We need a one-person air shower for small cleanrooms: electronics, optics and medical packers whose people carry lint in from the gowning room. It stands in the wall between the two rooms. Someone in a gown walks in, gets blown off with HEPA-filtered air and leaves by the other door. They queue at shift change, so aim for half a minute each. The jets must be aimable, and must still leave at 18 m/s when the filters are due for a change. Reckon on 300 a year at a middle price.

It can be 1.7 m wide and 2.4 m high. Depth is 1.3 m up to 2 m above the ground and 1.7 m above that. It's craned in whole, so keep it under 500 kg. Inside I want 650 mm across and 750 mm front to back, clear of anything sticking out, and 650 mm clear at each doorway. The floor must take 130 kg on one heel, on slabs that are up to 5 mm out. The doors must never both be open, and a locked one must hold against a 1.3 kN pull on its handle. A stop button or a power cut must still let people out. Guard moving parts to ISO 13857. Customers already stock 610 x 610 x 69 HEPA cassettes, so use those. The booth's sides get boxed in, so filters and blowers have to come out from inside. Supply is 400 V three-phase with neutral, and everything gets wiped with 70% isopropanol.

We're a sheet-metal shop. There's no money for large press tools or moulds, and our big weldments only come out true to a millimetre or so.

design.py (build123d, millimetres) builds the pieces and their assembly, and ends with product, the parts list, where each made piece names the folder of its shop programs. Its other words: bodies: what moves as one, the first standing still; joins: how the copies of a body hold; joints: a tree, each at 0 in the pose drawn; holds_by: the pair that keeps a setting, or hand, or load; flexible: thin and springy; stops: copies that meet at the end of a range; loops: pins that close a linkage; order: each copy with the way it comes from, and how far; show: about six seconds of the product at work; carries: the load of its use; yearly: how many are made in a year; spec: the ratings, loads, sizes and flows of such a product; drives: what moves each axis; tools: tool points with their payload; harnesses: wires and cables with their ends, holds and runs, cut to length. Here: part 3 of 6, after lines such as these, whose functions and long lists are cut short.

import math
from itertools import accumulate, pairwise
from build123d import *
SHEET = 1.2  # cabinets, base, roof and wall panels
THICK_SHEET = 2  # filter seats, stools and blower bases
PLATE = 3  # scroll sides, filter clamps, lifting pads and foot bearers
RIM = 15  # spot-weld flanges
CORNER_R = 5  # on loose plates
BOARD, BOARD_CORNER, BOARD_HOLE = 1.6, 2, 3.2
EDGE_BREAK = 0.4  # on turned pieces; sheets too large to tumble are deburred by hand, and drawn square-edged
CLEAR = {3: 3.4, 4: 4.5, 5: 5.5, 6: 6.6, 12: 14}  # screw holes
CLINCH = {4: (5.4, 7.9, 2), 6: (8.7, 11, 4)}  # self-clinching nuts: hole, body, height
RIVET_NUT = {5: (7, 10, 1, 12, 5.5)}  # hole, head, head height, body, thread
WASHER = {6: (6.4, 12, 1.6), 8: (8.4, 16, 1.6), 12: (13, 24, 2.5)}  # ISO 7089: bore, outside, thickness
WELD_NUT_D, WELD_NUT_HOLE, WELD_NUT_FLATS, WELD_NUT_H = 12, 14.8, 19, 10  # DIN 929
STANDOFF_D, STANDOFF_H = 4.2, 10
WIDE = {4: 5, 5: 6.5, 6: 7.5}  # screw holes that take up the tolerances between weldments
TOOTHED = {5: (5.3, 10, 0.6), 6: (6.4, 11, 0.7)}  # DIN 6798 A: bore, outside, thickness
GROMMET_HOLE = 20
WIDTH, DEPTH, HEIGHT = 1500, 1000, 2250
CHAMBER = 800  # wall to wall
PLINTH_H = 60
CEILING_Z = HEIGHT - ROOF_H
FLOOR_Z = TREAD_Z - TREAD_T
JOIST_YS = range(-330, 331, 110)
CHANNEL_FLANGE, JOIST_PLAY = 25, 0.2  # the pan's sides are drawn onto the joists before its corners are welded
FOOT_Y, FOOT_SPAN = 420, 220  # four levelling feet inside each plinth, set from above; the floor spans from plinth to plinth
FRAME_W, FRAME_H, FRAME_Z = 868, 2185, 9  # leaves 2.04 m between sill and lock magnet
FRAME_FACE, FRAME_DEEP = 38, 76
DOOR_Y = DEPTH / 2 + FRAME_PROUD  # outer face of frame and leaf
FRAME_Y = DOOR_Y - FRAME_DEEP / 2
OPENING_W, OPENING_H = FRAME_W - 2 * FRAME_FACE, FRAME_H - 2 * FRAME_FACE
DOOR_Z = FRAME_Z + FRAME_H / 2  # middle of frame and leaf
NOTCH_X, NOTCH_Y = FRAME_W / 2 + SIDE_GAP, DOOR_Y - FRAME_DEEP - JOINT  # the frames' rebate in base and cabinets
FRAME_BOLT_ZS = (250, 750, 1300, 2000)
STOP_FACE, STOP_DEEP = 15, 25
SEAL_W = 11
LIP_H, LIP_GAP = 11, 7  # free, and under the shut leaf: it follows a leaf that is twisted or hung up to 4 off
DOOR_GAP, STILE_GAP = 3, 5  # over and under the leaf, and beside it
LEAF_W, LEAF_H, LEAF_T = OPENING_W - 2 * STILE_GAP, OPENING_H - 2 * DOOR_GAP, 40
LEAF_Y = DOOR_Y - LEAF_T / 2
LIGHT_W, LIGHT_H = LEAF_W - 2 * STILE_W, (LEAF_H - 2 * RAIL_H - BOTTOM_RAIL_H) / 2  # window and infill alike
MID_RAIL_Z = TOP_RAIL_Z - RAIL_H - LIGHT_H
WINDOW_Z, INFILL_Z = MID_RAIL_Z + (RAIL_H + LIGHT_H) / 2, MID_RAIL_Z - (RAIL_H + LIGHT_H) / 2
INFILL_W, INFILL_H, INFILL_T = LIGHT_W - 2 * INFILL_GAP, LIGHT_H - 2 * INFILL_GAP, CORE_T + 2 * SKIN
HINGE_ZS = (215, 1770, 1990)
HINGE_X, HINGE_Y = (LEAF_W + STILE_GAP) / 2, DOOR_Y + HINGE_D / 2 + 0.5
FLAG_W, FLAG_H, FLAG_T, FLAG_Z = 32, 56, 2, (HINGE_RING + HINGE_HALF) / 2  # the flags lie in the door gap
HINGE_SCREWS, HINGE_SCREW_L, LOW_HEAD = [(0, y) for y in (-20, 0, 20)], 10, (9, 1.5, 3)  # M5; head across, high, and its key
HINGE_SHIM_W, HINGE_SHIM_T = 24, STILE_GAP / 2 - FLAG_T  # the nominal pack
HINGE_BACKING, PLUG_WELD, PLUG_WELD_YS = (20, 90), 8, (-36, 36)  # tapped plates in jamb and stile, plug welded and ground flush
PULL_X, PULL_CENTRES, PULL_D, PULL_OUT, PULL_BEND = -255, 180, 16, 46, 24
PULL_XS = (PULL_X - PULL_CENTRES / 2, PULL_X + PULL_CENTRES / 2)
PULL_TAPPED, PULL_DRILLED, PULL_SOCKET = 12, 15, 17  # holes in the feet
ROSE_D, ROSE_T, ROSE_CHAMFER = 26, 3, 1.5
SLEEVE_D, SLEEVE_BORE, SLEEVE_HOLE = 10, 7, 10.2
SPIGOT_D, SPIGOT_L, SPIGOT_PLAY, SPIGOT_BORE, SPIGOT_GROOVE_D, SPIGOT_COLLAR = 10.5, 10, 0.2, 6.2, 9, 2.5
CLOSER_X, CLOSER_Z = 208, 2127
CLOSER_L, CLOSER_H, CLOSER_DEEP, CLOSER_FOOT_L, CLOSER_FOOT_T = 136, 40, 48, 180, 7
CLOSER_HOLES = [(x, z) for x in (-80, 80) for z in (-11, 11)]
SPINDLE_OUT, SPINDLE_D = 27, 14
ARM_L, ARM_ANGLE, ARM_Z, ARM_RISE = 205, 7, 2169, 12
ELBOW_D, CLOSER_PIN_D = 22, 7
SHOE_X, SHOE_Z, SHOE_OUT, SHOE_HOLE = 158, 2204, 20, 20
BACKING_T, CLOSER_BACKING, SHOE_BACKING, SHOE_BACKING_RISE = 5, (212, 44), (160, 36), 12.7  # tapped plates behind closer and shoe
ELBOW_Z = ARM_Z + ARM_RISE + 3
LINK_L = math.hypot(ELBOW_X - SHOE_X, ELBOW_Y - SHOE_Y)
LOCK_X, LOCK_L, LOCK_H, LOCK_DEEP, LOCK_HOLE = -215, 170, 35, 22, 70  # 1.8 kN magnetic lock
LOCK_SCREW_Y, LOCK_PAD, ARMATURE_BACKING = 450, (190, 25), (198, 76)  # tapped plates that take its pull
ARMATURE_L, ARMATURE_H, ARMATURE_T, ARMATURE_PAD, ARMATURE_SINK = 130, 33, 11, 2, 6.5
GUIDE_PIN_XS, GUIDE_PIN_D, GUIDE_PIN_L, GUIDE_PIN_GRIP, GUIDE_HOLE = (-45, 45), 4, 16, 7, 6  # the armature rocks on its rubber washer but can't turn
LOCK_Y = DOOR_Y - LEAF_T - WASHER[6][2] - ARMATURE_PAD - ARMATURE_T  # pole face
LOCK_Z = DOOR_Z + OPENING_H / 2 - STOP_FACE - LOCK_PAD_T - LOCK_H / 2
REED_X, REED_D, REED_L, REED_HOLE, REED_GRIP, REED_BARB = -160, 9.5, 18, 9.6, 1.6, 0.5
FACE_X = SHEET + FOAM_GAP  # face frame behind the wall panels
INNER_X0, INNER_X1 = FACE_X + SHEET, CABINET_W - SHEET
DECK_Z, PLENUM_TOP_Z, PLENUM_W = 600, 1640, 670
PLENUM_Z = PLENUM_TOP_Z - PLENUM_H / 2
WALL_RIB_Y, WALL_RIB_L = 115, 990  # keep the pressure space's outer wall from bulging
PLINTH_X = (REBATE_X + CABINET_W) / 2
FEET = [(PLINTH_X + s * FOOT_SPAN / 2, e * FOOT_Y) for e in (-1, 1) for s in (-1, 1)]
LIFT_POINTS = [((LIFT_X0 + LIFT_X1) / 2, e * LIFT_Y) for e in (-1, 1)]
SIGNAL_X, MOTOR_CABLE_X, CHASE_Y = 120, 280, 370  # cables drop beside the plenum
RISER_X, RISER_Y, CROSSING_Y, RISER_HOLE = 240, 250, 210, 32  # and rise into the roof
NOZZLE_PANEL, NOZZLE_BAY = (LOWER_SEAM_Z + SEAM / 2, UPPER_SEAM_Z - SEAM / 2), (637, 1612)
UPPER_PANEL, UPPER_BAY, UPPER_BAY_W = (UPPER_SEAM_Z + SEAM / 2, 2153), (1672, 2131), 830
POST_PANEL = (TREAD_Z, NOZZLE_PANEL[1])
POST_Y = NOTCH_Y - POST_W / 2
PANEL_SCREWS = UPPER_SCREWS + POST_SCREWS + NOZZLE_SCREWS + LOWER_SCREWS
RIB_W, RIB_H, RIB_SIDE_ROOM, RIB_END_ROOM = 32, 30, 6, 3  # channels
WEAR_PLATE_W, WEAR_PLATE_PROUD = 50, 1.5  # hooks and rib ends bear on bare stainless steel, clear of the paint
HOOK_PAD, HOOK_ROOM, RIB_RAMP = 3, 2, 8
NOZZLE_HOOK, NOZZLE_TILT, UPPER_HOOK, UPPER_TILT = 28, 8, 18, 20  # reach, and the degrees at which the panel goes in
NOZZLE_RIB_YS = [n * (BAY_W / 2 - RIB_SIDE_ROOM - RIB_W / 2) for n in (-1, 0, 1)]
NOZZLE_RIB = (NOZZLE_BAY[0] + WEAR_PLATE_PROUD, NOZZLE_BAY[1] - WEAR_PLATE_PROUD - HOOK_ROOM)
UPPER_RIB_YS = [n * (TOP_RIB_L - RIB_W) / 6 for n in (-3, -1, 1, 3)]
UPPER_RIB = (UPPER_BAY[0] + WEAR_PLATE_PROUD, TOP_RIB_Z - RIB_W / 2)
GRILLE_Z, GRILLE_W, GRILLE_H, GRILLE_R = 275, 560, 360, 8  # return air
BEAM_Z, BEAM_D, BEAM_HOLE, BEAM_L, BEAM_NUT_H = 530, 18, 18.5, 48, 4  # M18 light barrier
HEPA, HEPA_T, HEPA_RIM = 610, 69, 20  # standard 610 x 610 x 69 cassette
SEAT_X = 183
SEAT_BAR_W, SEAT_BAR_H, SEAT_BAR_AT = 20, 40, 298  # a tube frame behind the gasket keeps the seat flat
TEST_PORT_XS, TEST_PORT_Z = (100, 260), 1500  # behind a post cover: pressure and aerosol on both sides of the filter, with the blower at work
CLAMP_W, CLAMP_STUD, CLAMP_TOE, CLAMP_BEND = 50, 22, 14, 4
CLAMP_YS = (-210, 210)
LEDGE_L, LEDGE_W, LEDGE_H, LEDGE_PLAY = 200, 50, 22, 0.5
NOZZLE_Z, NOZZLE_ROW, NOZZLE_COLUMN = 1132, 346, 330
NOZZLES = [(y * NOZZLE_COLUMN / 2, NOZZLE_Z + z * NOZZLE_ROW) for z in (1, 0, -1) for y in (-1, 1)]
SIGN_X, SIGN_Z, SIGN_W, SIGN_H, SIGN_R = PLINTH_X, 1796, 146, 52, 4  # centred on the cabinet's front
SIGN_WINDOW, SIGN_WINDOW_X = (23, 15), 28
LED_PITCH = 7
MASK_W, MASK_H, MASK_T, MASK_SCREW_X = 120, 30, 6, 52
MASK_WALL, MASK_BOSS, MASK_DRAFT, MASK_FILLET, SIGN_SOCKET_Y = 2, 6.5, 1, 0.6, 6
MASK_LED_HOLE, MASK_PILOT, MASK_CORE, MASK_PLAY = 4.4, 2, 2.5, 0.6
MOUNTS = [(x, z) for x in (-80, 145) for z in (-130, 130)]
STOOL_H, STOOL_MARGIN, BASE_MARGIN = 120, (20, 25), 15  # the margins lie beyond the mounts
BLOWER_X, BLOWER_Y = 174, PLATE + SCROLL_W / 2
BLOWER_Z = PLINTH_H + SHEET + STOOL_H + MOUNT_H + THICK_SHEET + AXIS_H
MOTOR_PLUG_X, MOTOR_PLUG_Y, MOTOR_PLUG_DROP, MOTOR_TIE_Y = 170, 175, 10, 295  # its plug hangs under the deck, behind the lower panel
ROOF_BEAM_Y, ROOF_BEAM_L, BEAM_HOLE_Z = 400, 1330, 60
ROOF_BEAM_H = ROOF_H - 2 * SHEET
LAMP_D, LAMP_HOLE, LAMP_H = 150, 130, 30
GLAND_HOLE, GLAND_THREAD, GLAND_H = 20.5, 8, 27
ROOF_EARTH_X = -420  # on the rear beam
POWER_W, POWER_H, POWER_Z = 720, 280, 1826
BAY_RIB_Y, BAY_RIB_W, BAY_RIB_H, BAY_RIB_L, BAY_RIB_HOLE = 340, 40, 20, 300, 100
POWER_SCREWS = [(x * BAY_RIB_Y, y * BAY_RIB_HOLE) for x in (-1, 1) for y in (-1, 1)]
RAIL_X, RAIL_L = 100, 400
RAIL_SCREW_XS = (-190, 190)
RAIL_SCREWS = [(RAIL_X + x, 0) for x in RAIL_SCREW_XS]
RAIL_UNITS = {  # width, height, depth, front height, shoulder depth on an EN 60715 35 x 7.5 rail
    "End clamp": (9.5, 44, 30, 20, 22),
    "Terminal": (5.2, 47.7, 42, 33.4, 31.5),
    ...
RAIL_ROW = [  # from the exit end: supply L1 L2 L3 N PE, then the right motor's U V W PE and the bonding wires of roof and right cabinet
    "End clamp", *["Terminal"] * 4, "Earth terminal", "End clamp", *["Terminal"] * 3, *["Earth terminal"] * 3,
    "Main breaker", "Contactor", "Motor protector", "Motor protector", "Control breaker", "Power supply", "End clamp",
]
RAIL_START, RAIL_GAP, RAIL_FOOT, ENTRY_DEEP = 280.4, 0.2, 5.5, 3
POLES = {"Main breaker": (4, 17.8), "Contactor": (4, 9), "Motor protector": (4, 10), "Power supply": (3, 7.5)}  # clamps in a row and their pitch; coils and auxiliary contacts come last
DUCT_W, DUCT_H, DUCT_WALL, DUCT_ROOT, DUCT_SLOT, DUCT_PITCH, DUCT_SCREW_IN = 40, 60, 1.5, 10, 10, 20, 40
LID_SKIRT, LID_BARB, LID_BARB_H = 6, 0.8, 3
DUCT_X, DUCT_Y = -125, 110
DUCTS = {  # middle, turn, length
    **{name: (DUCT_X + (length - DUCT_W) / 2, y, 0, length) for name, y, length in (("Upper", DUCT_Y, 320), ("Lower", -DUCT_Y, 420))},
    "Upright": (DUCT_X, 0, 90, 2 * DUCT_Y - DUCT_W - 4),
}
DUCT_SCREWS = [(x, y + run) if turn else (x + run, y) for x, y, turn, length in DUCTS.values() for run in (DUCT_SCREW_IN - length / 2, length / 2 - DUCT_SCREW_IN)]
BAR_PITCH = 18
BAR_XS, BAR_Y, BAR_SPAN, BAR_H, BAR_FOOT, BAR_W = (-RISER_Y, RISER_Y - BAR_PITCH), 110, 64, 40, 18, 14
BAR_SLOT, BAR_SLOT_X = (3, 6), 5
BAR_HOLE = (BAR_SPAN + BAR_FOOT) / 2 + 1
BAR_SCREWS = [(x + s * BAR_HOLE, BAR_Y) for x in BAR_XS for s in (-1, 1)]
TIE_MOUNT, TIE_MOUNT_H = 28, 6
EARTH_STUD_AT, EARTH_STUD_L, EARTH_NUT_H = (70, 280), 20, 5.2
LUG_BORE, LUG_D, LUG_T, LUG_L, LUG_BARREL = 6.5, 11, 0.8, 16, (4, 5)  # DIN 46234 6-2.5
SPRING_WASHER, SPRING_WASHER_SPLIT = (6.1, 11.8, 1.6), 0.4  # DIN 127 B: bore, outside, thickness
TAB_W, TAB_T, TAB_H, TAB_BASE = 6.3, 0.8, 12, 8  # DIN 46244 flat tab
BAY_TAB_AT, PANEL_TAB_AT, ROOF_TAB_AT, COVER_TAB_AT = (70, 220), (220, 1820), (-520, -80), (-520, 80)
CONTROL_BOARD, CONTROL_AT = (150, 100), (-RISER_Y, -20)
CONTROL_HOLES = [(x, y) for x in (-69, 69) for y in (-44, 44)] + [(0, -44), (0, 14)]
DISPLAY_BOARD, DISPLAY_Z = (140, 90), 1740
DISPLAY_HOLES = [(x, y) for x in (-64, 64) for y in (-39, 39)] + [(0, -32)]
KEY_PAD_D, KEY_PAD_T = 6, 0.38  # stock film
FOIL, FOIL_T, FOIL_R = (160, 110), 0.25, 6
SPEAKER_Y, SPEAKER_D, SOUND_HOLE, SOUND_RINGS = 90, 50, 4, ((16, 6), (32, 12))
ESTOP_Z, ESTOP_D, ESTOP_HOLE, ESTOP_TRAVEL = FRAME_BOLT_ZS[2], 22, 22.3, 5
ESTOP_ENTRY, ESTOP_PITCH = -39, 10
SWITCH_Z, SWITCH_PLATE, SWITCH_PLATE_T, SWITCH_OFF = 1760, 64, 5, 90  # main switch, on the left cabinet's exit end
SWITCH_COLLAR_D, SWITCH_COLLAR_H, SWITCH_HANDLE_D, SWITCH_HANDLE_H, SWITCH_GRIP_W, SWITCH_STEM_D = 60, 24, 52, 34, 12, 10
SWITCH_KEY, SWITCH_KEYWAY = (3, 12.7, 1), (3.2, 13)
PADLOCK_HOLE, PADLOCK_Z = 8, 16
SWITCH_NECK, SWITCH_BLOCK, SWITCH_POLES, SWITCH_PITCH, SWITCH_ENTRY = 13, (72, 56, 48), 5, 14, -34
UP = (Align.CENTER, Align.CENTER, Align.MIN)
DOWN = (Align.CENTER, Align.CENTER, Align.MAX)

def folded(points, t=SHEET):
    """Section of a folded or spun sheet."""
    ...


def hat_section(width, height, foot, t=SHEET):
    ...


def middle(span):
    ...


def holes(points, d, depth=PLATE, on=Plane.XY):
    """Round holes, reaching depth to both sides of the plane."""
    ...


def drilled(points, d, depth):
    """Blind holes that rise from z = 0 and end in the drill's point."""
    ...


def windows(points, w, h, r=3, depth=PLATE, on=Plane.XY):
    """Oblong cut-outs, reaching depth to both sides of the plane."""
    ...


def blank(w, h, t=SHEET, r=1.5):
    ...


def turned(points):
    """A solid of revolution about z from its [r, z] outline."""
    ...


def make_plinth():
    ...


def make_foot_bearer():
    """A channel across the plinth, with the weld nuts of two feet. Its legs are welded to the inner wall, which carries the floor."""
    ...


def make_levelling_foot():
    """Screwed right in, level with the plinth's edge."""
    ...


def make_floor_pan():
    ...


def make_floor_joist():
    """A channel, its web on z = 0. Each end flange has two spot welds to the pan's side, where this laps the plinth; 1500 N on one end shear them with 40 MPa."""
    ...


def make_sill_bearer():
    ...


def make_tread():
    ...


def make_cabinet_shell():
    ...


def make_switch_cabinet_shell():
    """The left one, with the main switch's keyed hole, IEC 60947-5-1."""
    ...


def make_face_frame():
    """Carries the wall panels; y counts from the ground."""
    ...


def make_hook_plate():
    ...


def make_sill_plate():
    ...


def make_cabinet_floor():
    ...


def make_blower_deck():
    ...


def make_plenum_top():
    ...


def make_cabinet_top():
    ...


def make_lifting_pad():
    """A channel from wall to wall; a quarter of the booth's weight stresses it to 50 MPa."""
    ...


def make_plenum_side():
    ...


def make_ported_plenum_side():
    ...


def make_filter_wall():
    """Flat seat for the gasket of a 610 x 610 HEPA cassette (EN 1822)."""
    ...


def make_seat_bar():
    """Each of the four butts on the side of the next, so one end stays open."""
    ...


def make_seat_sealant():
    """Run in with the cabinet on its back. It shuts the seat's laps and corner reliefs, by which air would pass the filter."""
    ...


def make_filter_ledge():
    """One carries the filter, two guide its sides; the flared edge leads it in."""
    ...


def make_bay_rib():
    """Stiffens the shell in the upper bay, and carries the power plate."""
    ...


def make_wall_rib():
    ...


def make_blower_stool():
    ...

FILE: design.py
def make_hinge_shim():
    with BuildPart() as shim:
        blank(HINGE_SHIM_W, FLAG_H, HINGE_SHIM_T)
        holes(HINGE_SCREWS, WIDE[5])
    return shim.part


def make_hinge_backing():
    with BuildPart() as backing:
        blank(*HINGE_BACKING, BACKING_T)
        holes(HINGE_SCREWS, 5, BACKING_T)  # tapped M5
    return backing.part


def pull_bar(centres=PULL_CENTRES, out=PULL_OUT, bend=PULL_BEND, d=PULL_D):
    """A round bar bent to a D, its feet on z = 0."""
    x = centres / 2
    with BuildLine(Plane.XZ) as path:
        FilletPolyline((-x, 0), (-x, out), (x, out), (x, 0), radius=bend)
    with BuildSketch() as section:
        with Locations((-x, 0)):
            Circle(d / 2)
    sweep(section.sketch, path.line)
    return [(-x, 0), (x, 0)]


def make_outer_handle():
    with BuildPart() as pull:
        feet = pull_bar()
        drilled(feet, 5, PULL_DRILLED)
        holes(feet, 6, PULL_TAPPED)  # tapped M6
    return pull.part


def make_inner_handle():
    with BuildPart() as pull:
        feet = pull_bar()
        drilled(feet, SPIGOT_D, PULL_SOCKET)
        holes([(x, SPIGOT_L / 2) for x, _ in feet], 4, PULL_D / 4, Plane.XZ.offset(PULL_D / 2))  # tapped M4
    return pull.part


def make_handle_rose():
    with BuildPart() as rose:
        Cylinder(ROSE_D / 2, ROSE_T, align=UP)
        chamfer(rose.edges().sort_by(Axis.Z)[-1], ROSE_CHAMFER)
        Hole(CLEAR[6] / 2)
    return rose.part


def make_handle_sleeve():
    """Keeps the through bolt from crushing the leaf."""
    with BuildPart() as sleeve:
        Cylinder(SLEEVE_D / 2, LEAF_T, align=DOWN)
        chamfer(sleeve.edges().filter_by(GeomType.CIRCLE), EDGE_BREAK)
        Hole(SLEEVE_BORE / 2)
    return sleeve.part


def make_handle_spigot():
    """Lies under the bolt's head; the inner pull's set screw bears in its groove."""
    with BuildPart() as spigot:
        Cylinder(SPIGOT_GROOVE_D / 2, SPIGOT_L, align=UP)
        with Locations((0, 0, 0), (0, 0, SPIGOT_L - SPIGOT_COLLAR)):
            Cylinder((SPIGOT_D - SPIGOT_PLAY) / 2, SPIGOT_COLLAR, align=UP)
        chamfer(spigot.edges().sort_by(Axis.Z)[-1], EDGE_BREAK)
        Hole(SPIGOT_BORE / 2)
    return spigot.part


# ---------------------------------------------------------------- door closer, lock and sensor
def make_closer_body():
    """Rack-and-pinion closer; x along the rail, y up, z out of the door."""
    with BuildPart() as body:
        Box(CLOSER_L, CLOSER_H, CLOSER_DEEP, align=UP)
        chamfer(body.edges().filter_by(Axis.X).group_by(Axis.Z)[-1], 8)
        blank(CLOSER_FOOT_L, CLOSER_H, CLOSER_FOOT_T, 4)
        with Locations(Location((0, 0, SPINDLE_OUT), (0, 90, 0))):
            Cylinder(16, CLOSER_L + 3)  # end plugs
        with Locations(Location((0, -CLOSER_H / 2, SPINDLE_OUT), (90, 0, 0))):  # cap on the pinion's idle end
            Cylinder(17, 8, align=UP)
            with Locations((0, 0, 8)):
                Cone(17, 7, 13, align=UP)
        holes(CLOSER_HOLES, CLEAR[5], CLOSER_FOOT_T)
        holes([(0, SPINDLE_OUT)], SPINDLE_D + 0.1, CLOSER_H - 4, Plane.XZ.offset(-CLOSER_H / 2))
    return body.part


def make_closer_arm():
    """Pinion and cranked main arm, along x from the spindle."""
    drop = ARM_Z - CLOSER_Z - CLOSER_H / 2
    with BuildPart() as arm:
        extrude(Plane.XZ * folded([(0, -3), (20, -3), (ARM_L - 20, ARM_RISE - 3), (ARM_L, ARM_RISE - 3)], 6), amount=8, both=True)
        turned([(0, 4), (11, 4), (12, 3), (12, -13), (9, -15), (9, 0.1 - drop), (SPINDLE_D / 2, 0.1 - drop), (SPINDLE_D / 2, -drop - 35), (0, -drop - 35)])
        with Locations((ARM_L, 0, ARM_RISE + 3)):
            Cylinder(ELBOW_D / 2, 8, align=DOWN)
            Cylinder(CLOSER_PIN_D / 2, 21, align=UP)
    return arm.part


def make_closer_link():
    """Adjustable forearm, along x from the elbow."""
    rise = SHOE_Z - ELBOW_Z - 3
    along = Plane((0, 0, 8), z_dir=(LINK_L, 0, rise - 8))
    with BuildPart() as link:
        with Locations((0, 0, 0.1)):
            Cylinder(ELBOW_D / 2, 16, align=UP)
        fillet(link.edges().sort_by(Axis.Z)[-1], 3)
        with Locations(along.location):
            Cylinder(6, 0.62 * LINK_L, align=UP)
            Cylinder(3.5, LINK_L, align=UP)
        with BuildSketch(along.offset(0.62 * LINK_L)):
            RegularPolygon(7.5, 6)
        extrude(amount=7)  # lock nut
        with Locations((LINK_L, 0, rise)):
            Cylinder(8, 9.8)
        holes([(0, 0), (LINK_L, 0)], CLOSER_PIN_D + 0.1, 30)
    return link.part


def make_closer_shoe():
    with BuildPart() as shoe:
        blank(2 * SHOE_HOLE + 20, 17, 4, 2)
        with Locations((0, 5.25, 0)):
            Box(20, 6.5, SHOE_OUT, align=UP)
        with Locations(Location((0, 8.5, SHOE_OUT), (90, 0, 0))):
            Cylinder(10, 6.5, align=UP)
            Cylinder(CLOSER_PIN_D / 2, 17, align=UP)
        holes([(s * SHOE_HOLE, 0) for s in (-1, 1)], CLEAR[5], 4)
    return shoe.part


def make_lock_magnet():
    """The pole face lies on z = 0."""
    screw_z = LOCK_SCREW_Y - LOCK_Y
    with BuildPart() as magnet:
        Box(LOCK_L, LOCK_H, LOCK_DEEP, align=DOWN)
        windows([(0, -7), (0, 7)], ARMATURE_L - 6, 6, 1, 0.5)  # potted coil between the poles
        holes([(s * LOCK_HOLE, screw_z) for s in (-1, 1)], CLEAR[4], LOCK_H, Plane.XZ)
        holes([(s * LOCK_HOLE, screw_z) for s in (-1, 1)], 8, 2, Plane.XZ.offset(LOCK_H / 2))
    return magnet.part


def make_lock_armature():
    with BuildPart() as armature:
        blank(ARMATURE_L, ARMATURE_H, ARMATURE_T)
        holes([(0, 0)], CLEAR[6], ARMATURE_T)
        holes([(0, 0)], 11, ARMATURE_SINK)
        holes([(x, 0) for x in GUIDE_PIN_XS], GUIDE_PIN_D, GUIDE_PIN_GRIP, Plane.XY.offset(ARMATURE_T))
    return armature.part


def make_guide_pin():
    """ISO 8752, as it sits in its hole."""
    with BuildPart() as pin:
        Cylinder(GUIDE_PIN_D / 2, GUIDE_PIN_L, align=UP)
        chamfer(pin.edges().filter_by(GeomType.CIRCLE), EDGE_BREAK)
        Hole(GUIDE_PIN_D / 2 - 0.8)
        Box(0.5, GUIDE_PIN_D, GUIDE_PIN_L, align=(Align.CENTER, Align.MAX, Align.MIN), mode=Mode.SUBTRACT)
    return pin.part


def make_reed_capsule():
    """Snap-in door contact for steel frames, or its magnet, the flange on z = 0."""
    with BuildPart() as capsule:
        Cylinder(REED_D / 2 + 1, 0.8, align=UP)
        Cylinder(REED_D / 2, REED_L, align=DOWN)
        with BuildSketch(Plane.XZ):
            Polygon(*[(s * x, -z) for s in (-1, 1) for x, z in [(REED_D / 2 + REED_BARB, REED_GRIP), (REED_D / 2 - REED_BARB, REED_L / 2)][::s]], align=None)
        extrude(amount=1.5, both=True)  # wings
    return capsule.part


# ================================================================ signs and electrics
SIGN_WINDOWS = [(-SIGN_WINDOW_X, 0), (SIGN_WINDOW_X, 0)]
MASK_SCREWS = [(-MASK_SCREW_X, 0), (MASK_SCREW_X, 0)]
SIGN_LEDS = [(x + i * LED_PITCH, j * LED_PITCH / 2) for x, _ in SIGN_WINDOWS for i in (-1, 0, 1) for j in (-1, 1)]


def make_sign_plate():
    with BuildPart() as plate:
        blank(SIGN_W, SIGN_H, r=SIGN_R)
        windows(SIGN_WINDOWS, *SIGN_WINDOW, r=1)
    return plate.part


def sign_mask_outside():
    with BuildSketch() as outline:
        RectangleRounded(MASK_W, MASK_H, 3)
    extrude(outline.sketch, amount=MASK_T, taper=MASK_DRAFT)
    with BuildSketch(Plane.XY.offset(MASK_T)) as pads:
        with Locations(*SIGN_WINDOWS):
            RectangleRounded(SIGN_WINDOW[0] - 2 * MASK_PLAY, SIGN_WINDOW[1] - 2 * MASK_PLAY, 1)
    raised = extrude(pads.sketch, amount=2 * SHEET, taper=MASK_DRAFT)
    fillet(raised.edges().group_by(Axis.Z)[0], MASK_PLAY)

def make_sign_mask():
    """Holds the six green and six red lamps in the plate's windows."""
    with BuildPart() as mask:
        sign_mask_outside()
        with BuildSketch() as hollow:
            RectangleRounded(MASK_W - 2 * MASK_WALL, MASK_H - 2 * MASK_WALL, 1)
        extrude(hollow.sketch, amount=MASK_T - MASK_WALL, taper=MASK_DRAFT, mode=Mode.SUBTRACT)
        with BuildSketch() as bosses:
            with Locations(*MASK_SCREWS):
                Circle(MASK_BOSS / 2)
        extrude(bosses.sketch, amount=MASK_T - MASK_WALL, taper=-MASK_DRAFT)
        fillet(mask.edges().filter_by_position(Axis.Z, MASK_T - MASK_WALL - 0.1, MASK_T - MASK_WALL + 0.1), MASK_FILLET)
        face, cores = MASK_T + 2 * SHEET, [(x + s * LED_PITCH / 2, 0) for x, _ in SIGN_WINDOWS for s in (-1, 1)]
        for places, d, deep in ((SIGN_LEDS, MASK_LED_HOLE, face), (cores, MASK_CORE, face - MASK_WALL), (MASK_SCREWS, MASK_PILOT, MASK_T)):
            with Locations(*places):
                Cone(d / 2, d / 2 - deep * math.tan(math.radians(MASK_DRAFT)), deep, align=UP, mode=Mode.SUBTRACT)
            if deep < face:
                fillet(mask.edges(Select.LAST).group_by(Axis.Z)[-1], MASK_FILLET)
    return mask.part


def bare_board(size, fixings):
    with BuildPart() as board:
        blank(*size, BOARD, BOARD_CORNER)
        holes(fixings, BOARD_HOLE)
    return board.part


def make_sign_board():
    return bare_board((MASK_W, MASK_H), MASK_SCREWS)


def make_control_board():
    return bare_board(CONTROL_BOARD, CONTROL_HOLES)


def make_display_board():
    return bare_board(DISPLAY_BOARD, DISPLAY_HOLES)


def make_key_foil():
    with BuildPart() as foil:
        blank(*FOIL, FOIL_T, FOIL_R)
    return foil.part


def make_key_pad():
    """Fills the room between foil and plunger to within 0.1. A key then travels 0.3, with 1.5 N for the foil and 1.6 N for the switch."""
    with BuildPart() as pad:
        Cylinder(KEY_PAD_D / 2, KEY_PAD_T, align=UP)
    return pad.part


def make_power_plate():
    y = POWER_H / 2
    with BuildPart() as plate:
        extrude(Plane.YZ * folded([(y, RIM), (y, 0), (-y, 0), (-y, RIM)]), amount=POWER_W / 2, both=True)
        holes(POWER_SCREWS, CLEAR[6])
        holes(RAIL_SCREWS + DUCT_SCREWS + BAR_SCREWS, CLINCH[4][0])
        holes([(CONTROL_AT[0] + x, CONTROL_AT[1] + y) for x, y in CONTROL_HOLES], STANDOFF_D)
    return plate.part


def make_tie_bar():
    """Holds the cables that come down from the roof; the gland takes any pull on the supply cable."""
    with BuildPart() as bar:
        extrude(Plane.XZ * hat_section(BAR_SPAN, BAR_H, BAR_FOOT), amount=BAR_W / 2, both=True)
        holes([(-BAR_HOLE, 0), (BAR_HOLE, 0)], CLEAR[4])
        windows([(n * BAR_PITCH + s * BAR_SLOT_X, 0) for n in (-1, 0, 1) for s in (-1, 1)], *BAR_SLOT, r=1, on=Plane.XY.offset(BAR_H))  # two slots for each tie
    return bar.part


def make_duct(name):
    """Along x. Where the upright duct joins, the last fingers are broken out."""
    _, y, turn, length = DUCTS[name]
    side, neck = DUCT_W / 2, DUCT_H - LID_SKIRT
    outside = [(side, 0), (side, neck), (side - LID_BARB, neck + LID_BARB_H), (side, neck + LID_BARB_H), (side - LID_BARB, DUCT_H)]
    inside = [(u - DUCT_WALL, max(v, DUCT_WALL)) for u, v in (outside[-1], *outside[2::-1])]
    with BuildPart() as duct:
        with BuildSketch(Plane.YZ):
            Polygon(*outside, *inside, *[(-u, v) for u, v in (outside + inside)[::-1]], align=None)
        extrude(amount=length / 2, both=True)
        with Locations((0, 0, DUCT_ROOT)):
            with GridLocations(DUCT_PITCH, 0, length // DUCT_PITCH, 1):
                Box(DUCT_SLOT, DUCT_W, DUCT_H, align=UP, mode=Mode.SUBTRACT)
            if not turn:
                with Locations(((DUCT_W - length) / 2, -math.copysign(DUCT_W / 2, y))):
                    Box(DUCT_W, DUCT_W, DUCT_H, align=UP, mode=Mode.SUBTRACT)
        holes([(s * (length / 2 - DUCT_SCREW_IN), 0) for s in (-1, 1)], CLEAR[4])
    return duct.part


def make_duct_lid(name):
    y = DUCT_W / 2
    half = [(y, 0), (y, LID_BARB_H - LID_SKIRT), (y - LID_BARB, LID_BARB_H - LID_SKIRT), (y, -LID_SKIRT), (y + DUCT_WALL, -LID_SKIRT), (y + DUCT_WALL, DUCT_WALL)]
    with BuildPart() as lid:
        with BuildSketch(Plane.YZ):
            Polygon(*half, *[(-u, v) for u, v in half[::-1]], align=None)
        extrude(amount=DUCTS[name][3] / 2, both=True)
    return lid.part


def make_tie_mount():
    with BuildPart() as mount:
        blank(TIE_MOUNT, TIE_MOUNT, 2, 2)
        Box(12, 12, TIE_MOUNT_H, align=UP)
        with Locations((0, 0, 2)):
            with PolarLocations(0, 2, 0, 180):
                Box(12, 5.5, 2.2, align=UP, mode=Mode.SUBTRACT)
    return mount.part


def make_din_rail():
    with BuildPart() as hat:
        extrude(Plane.YZ * folded([(-17.5, 6.5), (-13.5, 6.5, 0.8), (-13.5, 0, 0.8), (13.5, 0, 0.8), (13.5, 6.5, 0.8), (17.5, 6.5)], 1), amount=RAIL_L / 2, both=True)
        holes([(x, 0) for x in RAIL_SCREW_XS], CLEAR[4])
    return hat.part


def entry_height(name):
    return 0.55 * RAIL_UNITS[name][4] + RAIL_FOOT


def make_rail_unit(name):
    w, h, deep, front, shoulder = RAIL_UNITS[name]
    poles, pitch = POLES.get(name, (1, w))
    face = Plane.XY.offset(deep + RAIL_FOOT)
    with BuildPart() as unit:
        Box(w, h, shoulder + RAIL_FOOT, align=UP)
        Box(w, front, deep + RAIL_FOOT, align=UP)
        Box(w, 32, RAIL_FOOT, align=UP, mode=Mode.SUBTRACT)
        with Locations((0, 0, RAIL_FOOT)):
            Box(w, 35.2, 1.2, align=DOWN, mode=Mode.SUBTRACT)
        with Locations(*[(0, s * h / 2, entry_height(name)) for s in (-1, 1)]):  # wire entries
            Box(w - min(w / 4, 6), 2 * ENTRY_DEEP, 8, mode=Mode.SUBTRACT)
        screws = [((n - (poles - 1) / 2) * pitch, s * (h + front) / 4) for n in range(poles) for s in (-1, 1)]
        holes(screws, min(0.7 * pitch, 6), 5, Plane.XY.offset(shoulder + RAIL_FOOT))  # wells of the clamp screws
        if name.endswith("breaker"):
            with Locations(face * Pos(0, 3) * Rot(-25, 0, 0)):
                Box(w - 5, 5, 20)  # lever, switched on
        elif name == "Motor protector":
            with Locations(face * Pos(0, 5)):
                Cylinder(14, 4, align=UP)
                Box(7, 26, 14, align=UP)  # rotary handle
            holes([(-13, -15)], 8, 1.5, face)  # current dial
        elif name == "Contactor":
            windows([(0, 0)], 10, 7, 1, 2, face)  # position flag
        elif name == "Power supply":
            windows([(0, y) for y in range(-40, 41, 8)], w - 12, 3, 1, 2, face)  # vents
    return unit.part


def make_estop_body():
    with BuildPart() as body:
        Cylinder(14.75, 11, align=UP)
        fillet(body.edges().group_by(Axis.Z)[-1], 1.2)
        Cylinder(ESTOP_D / 2, 13, align=DOWN)
        holes([(0, 0)], 18.3, ESTOP_TRAVEL + 4, Plane.XY.offset(11))
    return body.part


def make_estop_head():
    with BuildPart() as head:
        with Locations((0, 0, 20)):
            Cylinder(20, 19, align=UP)
        fillet(head.edges().group_by(Axis.Z)[-1], 9.5)
        fillet(head.edges().group_by(Axis.Z)[0], 1.5)
        with Locations((0, 0, 7)):
            Cylinder(9, 14, align=UP)
    return head.part


def make_estop_contacts():
    with BuildPart() as contacts:
        with Locations((0, 0, -13)):
            Box(29.5, 29.5, 6, align=DOWN)
            with GridLocations(ESTOP_PITCH, 0, 2, 1):
                Box(9.7, 38, 34, align=DOWN)
        with Locations((0, 0, ESTOP_ENTRY)):
            with GridLocations(ESTOP_PITCH, 38, 2, 2):
                Box(4.5, 12, 4.5, mode=Mode.SUBTRACT)  # wire entries
    return contacts.part


def make_main_switch_plate():
    """In the off position a padlock passes through collar and handle."""
    with BuildPart() as plate:
        blank(SWITCH_PLATE, SWITCH_PLATE, SWITCH_PLATE_T, CORNER_R)
        Cylinder(SWITCH_COLLAR_D / 2, SWITCH_COLLAR_H, align=UP)
        Cylinder(ESTOP_D / 2, SWITCH_NECK, align=DOWN)
        Box(*SWITCH_KEY, align=(Align.CENTER, Align.MIN, Align.MAX))
        holes([(0, 0)], SWITCH_HANDLE_D + 1, SWITCH_COLLAR_H - SWITCH_PLATE_T, Plane.XY.offset(SWITCH_COLLAR_H))
        holes([(0, 0)], SWITCH_STEM_D + 0.2, SWITCH_NECK)
        holes([(0, PADLOCK_Z)], PADLOCK_HOLE, SWITCH_COLLAR_D, Plane.XZ)
    return plate.part


def make_main_switch_handle():
    """Upright when on."""
    with BuildPart() as handle:
        with Locations((0, 0, SWITCH_PLATE_T)):
            Cylinder(SWITCH_HANDLE_D / 2, SWITCH_HANDLE_H - SWITCH_PLATE_T, align=UP)
            Box(SWITCH_GRIP_W, SWITCH_COLLAR_D, SWITCH_HANDLE_H, align=UP, mode=Mode.INTERSECT)
            fillet(handle.edges().group_by(Axis.Z)[-1], 3)
            Cylinder(SWITCH_HANDLE_D / 2, SWITCH_PLATE_T, align=UP)
            Cylinder(SWITCH_STEM_D / 2, SWITCH_PLATE_T + SWITCH_NECK, align=DOWN)
        holes([(0, PADLOCK_Z)], PADLOCK_HOLE, SWITCH_GRIP_W, Plane.YZ)
    return handle.part


def make_main_switch_block():
    """Three phases, neutral and an earth terminal; the supply comes in at the top."""
    w, h, deep = SWITCH_BLOCK
    with BuildPart() as block:
        with Locations((0, 0, -SWITCH_NECK)):
            Box(w, h, deep, align=DOWN)
        with Locations(*[(0, s * h / 2, SWITCH_ENTRY) for s in (-1, 1)]):  # wire entries
            Box(w - 6, 2 * ENTRY_DEEP, 8, mode=Mode.SUBTRACT)
        screws = [((n - (SWITCH_POLES - 1) / 2) * SWITCH_PITCH, s * h / 3) for n in range(SWITCH_POLES) for s in (-1, 1)]
        holes(screws, 6, 5, Plane.XY.offset(-SWITCH_NECK - deep))  # wells of the clamp screws
    return block.part


def make_beam_sensor():
    """M18 barrel, the lens toward -z."""
    with BuildPart() as sensor:
        turned([(0, -7), (7, -7), (BEAM_D / 2, -6), (BEAM_D / 2, 40), (4, 42), (4, BEAM_L), (0, BEAM_L)])
    return sensor.part


def make_speaker():
    with BuildPart() as speaker:
        turned([(0, 4), (8, 5), (22, 1), (22, 0), (SPEAKER_D / 2, 0), (SPEAKER_D / 2, 2.5), (19.5, 8), (12.5, 8), (12.5, 16), (0, 16)])
    return speaker.part


def make_ceiling_lamp():
    """The bezel lies under z = 0; two spring clips bear on the ceiling from above."""
    r = LAMP_HOLE / 2
    with BuildPart() as lamp:
        turned([(0, -4), (LAMP_D / 2 - 6, -4), (LAMP_D / 2, -1), (LAMP_D / 2, 0), (r - 0.5, 0), (r - 0.5, 22), (r - 12, LAMP_H), (0, LAMP_H)])
        with BuildSketch(Plane.XZ):
            Polygon((-r - 0.6, SHEET), (r + 0.6, SHEET), (r - 1, 14), (1 - r, 14), align=None)
        extrude(amount=4, both=True)
    return lamp.part


def make_gland(d, cable):
    with BuildPart() as gland:
        turned([(0, -GLAND_THREAD), (d / 2, -GLAND_THREAD), (d / 2, 20), (d / 2 + 2, 20), (d / 2 - 1, GLAND_H), (0, GLAND_H)])
        with BuildSketch(Plane.XY, Plane.XY.offset(13.5)):
            RegularPolygon(d / 2 + 2.5, 6, major_radius=False)
        extrude(amount=6.5)
        Hole(cable / 2)
    return gland.part


def make_grommet():
    r = GROMMET_HOLE / 2
    with BuildPart() as grommet:
        turned([(7.5, 2), (7.5, -3.5), (12.5, -3.5), (12.5, -1.5), (r, -1.5), (r, 0), (12.5, 0), (12.5, 2)])
    return grommet.part


# ================================================================ fasteners
def hex_socket(key, top, depth):
    with BuildSketch(Plane.XY.offset(top)) as socket:
        RegularPolygon(key / 2, 6, major_radius=False)
    extrude(socket.sketch, amount=-depth, mode=Mode.SUBTRACT)


def make_button_screw(d, length):
    head, high, key = {3: (5.7, 1.65, 2), 4: (7.6, 2.2, 2.5), 5: (9.5, 2.75, 3), 6: (10.5, 3.3, 4)}[d]
    with BuildPart() as screw:
        with BuildSketch(Plane.XZ):
            with BuildLine():
                side = Polyline((0.65 * key, high), (0, high), (0, -length), (d / 2, -length), (d / 2, 0), (head / 2, 0), (head / 2, 0.15 * high))
                RadiusArc(side @ 0, side @ 1, 0.6 * head)
            make_face()
        revolve(axis=Axis.Z)
        hex_socket(key, high, 0.6 * high)
    return screw.part


def make_cap_screw(d, length):
    with BuildPart() as screw:
        Cylinder(0.75 * d + 0.5, d, align=UP)
        Cylinder(d / 2, length, align=DOWN)
        hex_socket(d - 1, d, 0.55 * d)
    return screw.part


def make_hinge_screw():
    head, high, key = LOW_HEAD
    with BuildPart() as screw:
        Cylinder(head / 2, high, align=UP)
        chamfer(screw.edges().sort_by(Axis.Z)[-1], EDGE_BREAK)
        Cylinder(2.5, HINGE_SCREW_L, align=DOWN)
        hex_socket(key, high, 2)
    return screw.part


def make_set_screw():
    with BuildPart() as screw:
        Cylinder(2, 4, align=DOWN)
        hex_socket(2, 0, 1.5)
    return screw.part


def make_tapping_screw(d, length):
    head, high = 0.95 * d, 0.83 * d
    with BuildPart() as screw:
        turned([(0, -length), (0.1 * d, -length), (d / 2, 0.8 * d - length), (d / 2, 0), (head, 0), (head, 0.6 * high), (0.65 * head, high), (0, high)])
        with Locations((0, 0, high)):
            Box(d, d / 4, high, mode=Mode.SUBTRACT)
            Box(d / 4, d, high, mode=Mode.SUBTRACT)
    return screw.part


def make_nut(d, flats, high, flange=0):
    with BuildPart() as nut:
        with BuildSketch():
            RegularPolygon(flats / 2, 6, major_radius=False)
        extrude(amount=high)
        if flange:
            Cylinder(flange / 2, 1.1, align=UP)
        Hole(d / 2)
    return nut.part


def make_ring(bore, d, t):
    with BuildPart() as ring:
        Cylinder(d / 2, t, align=UP)
        Hole(bore / 2)
    return ring.part


def make_toothed_washer(d):
    """As pressed flat. It locks its screw, and bites through the paint to earth what the screw holds."""
    bore, outside, t = TOOTHED[d]
    with BuildPart() as washer:
        add(make_ring(bore, outside, t))
        with PolarLocations(outside / 2, 12):
            Box((outside - bore) / 2, t, t, align=UP, mode=Mode.SUBTRACT)
    return washer.part


def make_spring_washer():
    """As pressed flat."""
    _, outside, t = SPRING_WASHER
    with BuildPart() as washer:
        add(make_ring(*SPRING_WASHER))
        Box(outside, SPRING_WASHER_SPLIT, t, align=(Align.MIN, Align.CENTER, Align.MIN), mode=Mode.SUBTRACT)
    return washer.part


def make_earth_lug():
    """As crimped; the wire leaves along x."""
    d, length = LUG_BARREL
    with BuildPart() as lug:
        Cylinder(LUG_D / 2, LUG_T, align=UP)
        Box(LUG_L, d, LUG_T, align=(Align.MIN, Align.CENTER, Align.MIN))
        with BuildSketch(Plane.YZ.offset(LUG_L)):
            RectangleRounded(d, d, LUG_T, align=(Align.CENTER, Align.MIN))
        extrude(amount=-length)
        Hole(LUG_BORE / 2)
    return lug.part


def make_earth_tab():
    with BuildPart() as tab:
        Cylinder(TAB_BASE / 2, TAB_T, align=UP)
        Box(TAB_W, TAB_T, TAB_H, align=UP)
    return tab.part


def make_clinch_nut(d):
    shank, body, high = CLINCH[d]
    with BuildPart() as nut:
        Cylinder(body / 2, high, align=UP)
        Cylinder(shank / 2, 0.9, align=DOWN)
        Hole(d / 2)
    return nut.part


def make_weld_nut():
    with BuildPart() as nut:
        add(make_nut(WELD_NUT_D, WELD_NUT_FLATS, WELD_NUT_H))
        Cylinder(WELD_NUT_HOLE / 2 - 0.05, 1.4, align=DOWN)  # pilot
        Hole(WELD_NUT_D / 2)
    return nut.part


def make_rivet_nut(d):
    hole, head, high, length, thread = RIVET_NUT[d]
    with BuildPart() as nut:
        Cylinder(head / 2, high, align=UP)
        Cylinder(hole / 2, length, align=DOWN)
        Hole(d / 2)
        holes([(0, 0)], d + 0.2, length - thread)
    return nut.part


def make_weld_stud(d, length):
    with BuildPart() as stud:
        Cylinder(d / 2 + 0.75, 1, align=UP)
        Cylinder(d / 2, length, align=UP)
    return stud.part


# ================================================================ places
FLIP, ABOUT = Rot(180, 0, 0), Rot(0, 180, 0)
BOTH = (-1, 1)  # left and right cabinet; entry and exit door


def each(frames, *places):
    return [frame * place for frame in frames for place in places]


def spread(points, z=0.0, turn=Location()):
    return [Pos(x, y, z) * turn for x, y in points]


def wall(y, z, x=0.0):
    """On an upright plane of a cabinet: x along the wall, y up, z into the cabinet."""
    return Plane((x, y, z), x_dir=(0, 1, 0), z_dir=(1, 0, 0)).location


def on_doors(points, out=0.0, turn=Location()):
    """On the outer face of both doors, which mirror each other: y up, z out of the booth."""
    return [Plane((x, e * (DOOR_Y + out), z), x_dir=(-e, 0, 0), z_dir=(0, e, 0)).location * turn for e in BOTH for x, z in points]


def at_ends(y, points, turn=Location()):
    return [Pos(x, e * y, z) * turn for e in BOTH for x, z in points]


def uprights(x, y, zs=(DOOR_Z,)):
    """At both jambs of both doors: x up, z toward the cabinet."""
    return [Plane((s * x, e * y, z), x_dir=(0, 0, 1), z_dir=(s, 0, 0)).location for e in BOTH for s in BOTH for z in zs]


def aimed(x0, y0, x1, y1, z):
    return [Pos(x0, e * y0, z) * Rot(0, 0, math.degrees(math.atan2(e * (y1 - y0), x1 - x0))) for e in BOTH]


CABINETS = [Rot(0, 0, 180) * Pos(CHAMBER / 2, 0), Pos(CHAMBER / 2, 0)]
LEFT, RIGHT = CABINETS
SEATS = each(CABINETS, wall(0, NOZZLE_Z, SEAT_X) * ABOUT)
CLAMPS = each(SEATS, *[Rot(0, 0, a) * Pos(y, HEPA / 2 + CLAMP_STUD) for a in (0, 180) for y in CLAMP_YS])
PLENUM_SIDES = [each(CABINETS, Pos(middle((INNER_X0, INNER_X1)), 0, PLENUM_Z) * Rot(90, a, 0) * Pos(0, 0, PLENUM_W / 2)) for a in (0, 180)]
TEST_PORTS = each(CABINETS, *[Pos(x, -PLENUM_W / 2 - SHEET, TEST_PORT_Z) * Rot(90, 0, 0) for x in TEST_PORT_XS])
SILL_PLATES = [(y, rib[0] - UPPER_HOOK / 2) for ys, rib in ((NOZZLE_RIB_YS, NOZZLE_RIB), (UPPER_RIB_YS, UPPER_RIB)) for y in ys]
CROSS_RIBS = [  # the nozzle panel's top and bottom edges, the upper panel's bottom edge
    wall(middle(span), z, SHEET) * Rot(0, 0, turn)
    for ys, z, turn in ((NOZZLE_RIB_YS, NOZZLE_RIB[1], 0), (NOZZLE_RIB_YS, NOZZLE_RIB[0] + RIB_RAMP, 180), (UPPER_RIB_YS, UPPER_BAY[0] + RIB_END_ROOM, 180)) for span in pairwise(ys)
]
JETS = each(CABINETS, *[wall(y, z) for y, z in NOZZLES])
GRILLES = each(CABINETS, wall(0, GRILLE_Z))
BEAMS = each(CABINETS, wall(0, BEAM_Z))
POSTS = each(CABINETS, wall(POST_Y, middle(POST_PANEL)), wall(-POST_Y, middle(POST_PANEL)))
SIGNS = each(CABINETS, Plane((SIGN_X, DEPTH / 2, SIGN_Z), x_dir=(-1, 0, 0), z_dir=(0, 1, 0)).location)
BLOWERS = each(CABINETS, Pos(BLOWER_X, BLOWER_Y, BLOWER_Z) * Rot(90, 0, 0))
MOUNT_POINTS = [(BLOWER_X + x, BLOWER_Y - z) for x, z in MOUNTS]
MOUNT_PLACES = each(CABINETS, *spread(MOUNT_POINTS, PLINTH_H + SHEET + STOOL_H))
STOOL_AT = [sum(axis) / len(axis) for axis in zip(*MOUNT_POINTS)]
ROOF_BEAMS = [Pos(0, e * ROOF_BEAM_Y - CHANNEL_FLANGE / 2, CEILING_Z + SHEET) for e in BOTH]
BAYS = each(CABINETS, wall(0, POWER_Z, INNER_X1) * ABOUT)
POWER = BAYS[0] * Pos(0, 0, BAY_RIB_H + SHEET)
ROOF_FLOOR, BAY_FLOOR = CEILING_Z + SHEET, PLENUM_TOP_Z + SHEET
EARTHS = [*each(CABINETS, Pos(*EARTH_STUD_AT, BAY_FLOOR)), ROOF_BEAMS[1] * Pos(ROOF_EARTH_X, 0, ROOF_BEAM_H / 2) * Rot(90, 0, 0)]
EARTH_TABS = [LEFT * Pos(*BAY_TAB_AT, BAY_FLOOR), LEFT * wall(*PANEL_TAB_AT, SHEET), Pos(*ROOF_TAB_AT, ROOF_FLOOR), Pos(*COVER_TAB_AT, HEIGHT - SHEET) * FLIP]
RAIL_ENDS = accumulate((-RAIL_UNITS[name][0] - RAIL_GAP for name in RAIL_ROW), initial=RAIL_START)
RAIL_PLACES = [(name, POWER * Pos(x - RAIL_UNITS[name][0] / 2, 0, 2)) for name, x in zip(RAIL_ROW, RAIL_ENDS)]
DUCT_PLACES = {name: POWER * Pos(x, y) * Rot(0, 0, turn) for name, (x, y, turn, _) in DUCTS.items()}
CONTROL = POWER * Pos(*CONTROL_AT, STANDOFF_H - SHEET)
DISPLAY = LEFT * wall(0, DISPLAY_Z)
SPEAKER = DISPLAY * Pos(0, SPEAKER_Y, SHEET)
ESTOP = LEFT * wall(POST_Y, ESTOP_Z) * ABOUT
SWITCH = LEFT * Pos(SIGN_X, -DEPTH / 2, SWITCH_Z) * Rot(90, 0, 0)
JAMBS = uprights((FRAME_W - FRAME_FACE) / 2, FRAME_Y)
HINGES = at_ends(HINGE_Y, [(HINGE_X, z) for z in HINGE_ZS])
PIN_SEATS, SOCKET_SEATS = (  # on jamb and stile: x out of the booth, z into the door gap
    [Plane((HINGE_X - s * STILE_GAP / 2, e * LEAF_Y, z + s * FLAG_Z), x_dir=(0, e, 0), z_dir=(s, 0, 0)).location for e in BOTH for z in HINGE_ZS] for s in BOTH
)
PULL_FEET = [(x, MID_RAIL_Z) for x in PULL_XS]
INNER_FEET = on_doors(PULL_FEET, -LEAF_T - ROSE_T, ABOUT)
WINDOWS = on_doors([(0, WINDOW_Z)], -LEAF_T / 2)
INFILLS = on_doors([(0, INFILL_Z)], -LEAF_T / 2)
INFILL_FACES = each(INFILLS, Pos(0, 0, -INFILL_T / 2), Pos(0, 0, INFILL_T / 2) * ABOUT)
WINDOW_SILLS = at_ends(LEAF_Y, [(0, WINDOW_Z - LIGHT_H / 2)])
FOOT_PLACES = each(CABINETS, *spread(FEET))
LIFT_PLACES = each(CABINETS, *spread(LIFT_POINTS, CEILING_Z - SHEET, FLIP))
LOCKS = on_doors([(LOCK_X, LOCK_Z)], LOCK_Y - DOOR_Y)
LOCK_SCREW_XS = (LOCK_X - LOCK_HOLE, LOCK_X + LOCK_HOLE)
STOP_X, STOP_Z = (OPENING_W - STOP_FACE) / 2, (OPENING_H - STOP_FACE) / 2
STOP_FACES = on_doors([(0, DOOR_Z)], -LEAF_T - LIP_GAP)
SEAL_IN = (STOP_FACE - SEAL_W) / 2
SIDE_NAMES, END_NAMES = ("left", "right"), ("entry", "exit")
SHELLS = ["Switch cabinet shell-1", "Cabinet shell-1"]


def cabinet_ties(k):
    """Tie mounts: the sheet that each is stuck to, and its place, with x along the cable. Those in the chase lie behind the hand holes."""
    deck, side, floor = f"Blower deck-{k + 1}", f"Plenum side-{k + 1}", f"Plenum top-{k + 1}"
    in_chase = lambda x, z: Plane((x, PLENUM_W / 2 + SHEET, z), x_dir=(0, 0, -1), z_dir=(0, 1, 0)).location
    ties = {
        **{
            f"{cable} {level}": (side, in_chase(x, z + 45))
            for level, z in (("high", FRAME_BOLT_ZS[2]), ("low", FRAME_BOLT_ZS[1])) for cable, x in (("signal", SIGNAL_X), ("motor", MOTOR_CABLE_X))
        },
        **{cable: (deck, Pos(x, y, DECK_Z) * FLIP * Rot(0, 0, 90)) for cable, x, y in (("motor", MOTOR_PLUG_X, MOTOR_TIE_Y), ("beam", SIGNAL_X, 200))},
        **({"bay 1": (floor, Pos(SIGNAL_X, -80, BAY_FLOOR) * Rot(0, 0, 90)), "bay 2": (floor, Pos(SIGNAL_X, 200, BAY_FLOOR) * Rot(0, 0, 90))} if k else
           {"bay": (floor, Pos(SIGNAL_X + 50, 120, BAY_FLOOR) * Rot(0, 0, -90))}),
    }
    return {f"{SIDE_NAMES[k]} {name}": (sheet, CABINETS[k] * place) for name, (sheet, place) in ties.items()}


ROOF_TIE_XS, EXIT_TIE_YS, EARTH_TIE_AT = (-480, -330, -60, 220, 500), (-165, -55, 55, 165), (-350, 300)
LAMP_PLUG_X, LAMP_PLUG_Y, LAMP_TIE_Y = 110, -80, -170
TIES = {
    **cabinet_ties(0),
    **cabinet_ties(1),
    **{f"roof {cable} {n + 1}": ("Roof pan-1", Pos(x, y, ROOF_FLOOR)) for cable, y in (("signal", -RISER_Y), ("motor", CROSSING_Y)) for n, x in enumerate(ROOF_TIE_XS)},
    **{f"roof exit {n + 1}": ("Roof pan-1", Pos(LOCK_X, y, ROOF_FLOOR) * Rot(0, 0, 90)) for n, y in enumerate(EXIT_TIE_YS)},
    "roof lamp": ("Roof pan-1", Pos(LAMP_PLUG_X, LAMP_TIE_Y, ROOF_FLOOR) * Rot(0, 0, 90)),
    "roof earth": ("Roof pan-1", Pos(*EARTH_TIE_AT, ROOF_FLOOR) * Rot(0, 0, 90)),
    "plate": ("Power plate-1", POWER * Pos(-RISER_Y, -DUCT_Y) * Rot(0, 0, 180)),
    "display": ("Control panel-1", DISPLAY * Pos(-92, 30, SHEET) * Rot(0, 0, 90)),
    "switch in": (SHELLS[0], SWITCH * Pos(0, 125, -SHEET) * FLIP * Rot(0, 0, 90)),
    "switch out": (SHELLS[0], SWITCH * Pos(85, 40, -SHEET) * FLIP * Rot(0, 0, -90)),
}


def copies(piece, places):
    return [place * piece for place in places]


def on_rail(name):
    return copies(make_rail_unit(name), [place for kind, place in RAIL_PLACES if kind == name])


if __name__ == "__main__":
    assembly = Compound(children=[
        Pos(0, 0, FLOOR_Z) * FLIP * make_floor_pan(),  # Floor pan-1
        *copies(make_floor_joist(), [Pos(0, y + CHANNEL_FLANGE / 2, (FLOOR_Z - SHEET) / 2) * Rot(90, 0, 0) for y in JOIST_YS]),  # Floor joist
        *copies(make_plinth(), each(CABINETS, Pos(PLINTH_X, 0, PLINTH_H) * FLIP)),  # Plinth
        *copies(make_foot_bearer(), each(CABINETS, *at_ends(FOOT_Y, [(PLINTH_X, PLINTH_H - SHEET)], FLIP))),  # Foot bearer
        *copies(make_weld_nut(), each(FOOT_PLACES, Pos(0, 0, PLINTH_H - SHEET - PLATE) * FLIP)),  # Foot weld nut
        *copies(make_levelling_foot(), FOOT_PLACES),  # Levelling foot
        *copies(make_ring(*WASHER[WELD_NUT_D]), each(FOOT_PLACES, Pos(0, 0, PLINTH_H + SHEET))),  # Foot washer
        *copies(make_nut(WELD_NUT_D, 18, 10.8), each(FOOT_PLACES, Pos(0, 0, PLINTH_H + SHEET + WASHER[WELD_NUT_D][2]))),  # Foot lock nut
        *copies(make_sill_bearer(), at_ends((NOTCH_Y + DEPTH / 2) / 2, [(0, FRAME_Z)], FLIP)),  # Sill bearer
        Pos(0, 0, FLOOR_Z) * make_tread(),  # Tread-1

        LEFT * Pos(0, 0, PLINTH_H) * make_switch_cabinet_shell(),  # Switch cabinet shell-1
        RIGHT * Pos(0, 0, PLINTH_H) * make_cabinet_shell(),  # Cabinet shell-1
        *copies(make_face_frame(), each(CABINETS, wall(0, 0, FACE_X))),  # Face frame
        *copies(make_hook_plate(), each(CABINETS, *[wall(y, NOZZLE_BAY[1] - WEAR_PLATE_PROUD + NOZZLE_HOOK / 2, INNER_X0) for y in NOZZLE_RIB_YS])),  # Hook plate
        *copies(make_sill_plate(), each(CABINETS, *[wall(y, z, INNER_X0) for y, z in SILL_PLATES])),  # Sill plate
        *copies(make_cabinet_floor(), each(CABINETS, Pos(0, 0, PLINTH_H))),  # Cabinet floor
        *copies(make_blower_stool(), each(CABINETS, Pos(*STOOL_AT, PLINTH_H + SHEET))),  # Blower stool
        *copies(make_blower_deck(), each(CABINETS, Pos(0, 0, DECK_Z))),  # Blower deck
        *copies(make_ported_plenum_side(), PLENUM_SIDES[0]),  # Ported plenum side
        *copies(make_plenum_side(), PLENUM_SIDES[1]),  # Plenum side
        *copies(make_filter_wall(), each(CABINETS, wall(0, PLENUM_Z, SEAT_X))),  # Filter wall
        *copies(make_seat_bar(), each(SEATS, *[Rot(0, 0, a) * Pos(SEAT_BAR_W / 2, SEAT_BAR_AT, -THICK_SHEET - SEAT_BAR_H / 2) for a in range(0, 360, 90)])),  # Seat bar
        *copies(make_seat_sealant(), each(CABINETS, wall(0, PLENUM_Z, SEAT_X) * ABOUT)),  # Seat sealant
        *copies(make_clinch_nut(6), each(TEST_PORTS, Pos(0, 0, -SHEET) * FLIP)),  # Test port nut
        *copies(make_ring(*WASHER[6]), TEST_PORTS),  # Test port washer
        *copies(make_cap_screw(6, 10), each(TEST_PORTS, Pos(0, 0, WASHER[6][2]))),  # Test port screw
        *copies(make_filter_ledge(), each(SEATS, *[Rot(0, 0, a) * Pos(0, -HEPA / 2 - LEDGE_PLAY * bool(a)) for a in (0, 90, 270)])),  # Filter ledge
        *copies(make_plenum_top(), each(CABINETS, Pos(0, 0, PLENUM_TOP_Z))),  # Plenum top
        *copies(make_cabinet_top(), each(CABINETS, Pos(0, 0, CEILING_Z) * FLIP)),  # Cabinet top
        *copies(make_bay_rib(), each(BAYS, Pos(-BAY_RIB_Y, 0), Pos(BAY_RIB_Y, 0))),  # Bay rib
        *copies(make_wall_rib(), each(CABINETS, *[wall(s * WALL_RIB_Y, PLENUM_Z, INNER_X1) * ABOUT for s in BOTH])),  # Wall rib
        *copies(make_lifting_pad(), LIFT_PLACES),  # Lifting pad
        *copies(make_weld_nut(), each(LIFT_PLACES, Pos(0, 0, PLATE))),  # Lifting weld nut
        *copies(make_clinch_nut(4), each(CABINETS, *[wall(y, z, INNER_X0) for y, z in PANEL_SCREWS])),  # Panel nut
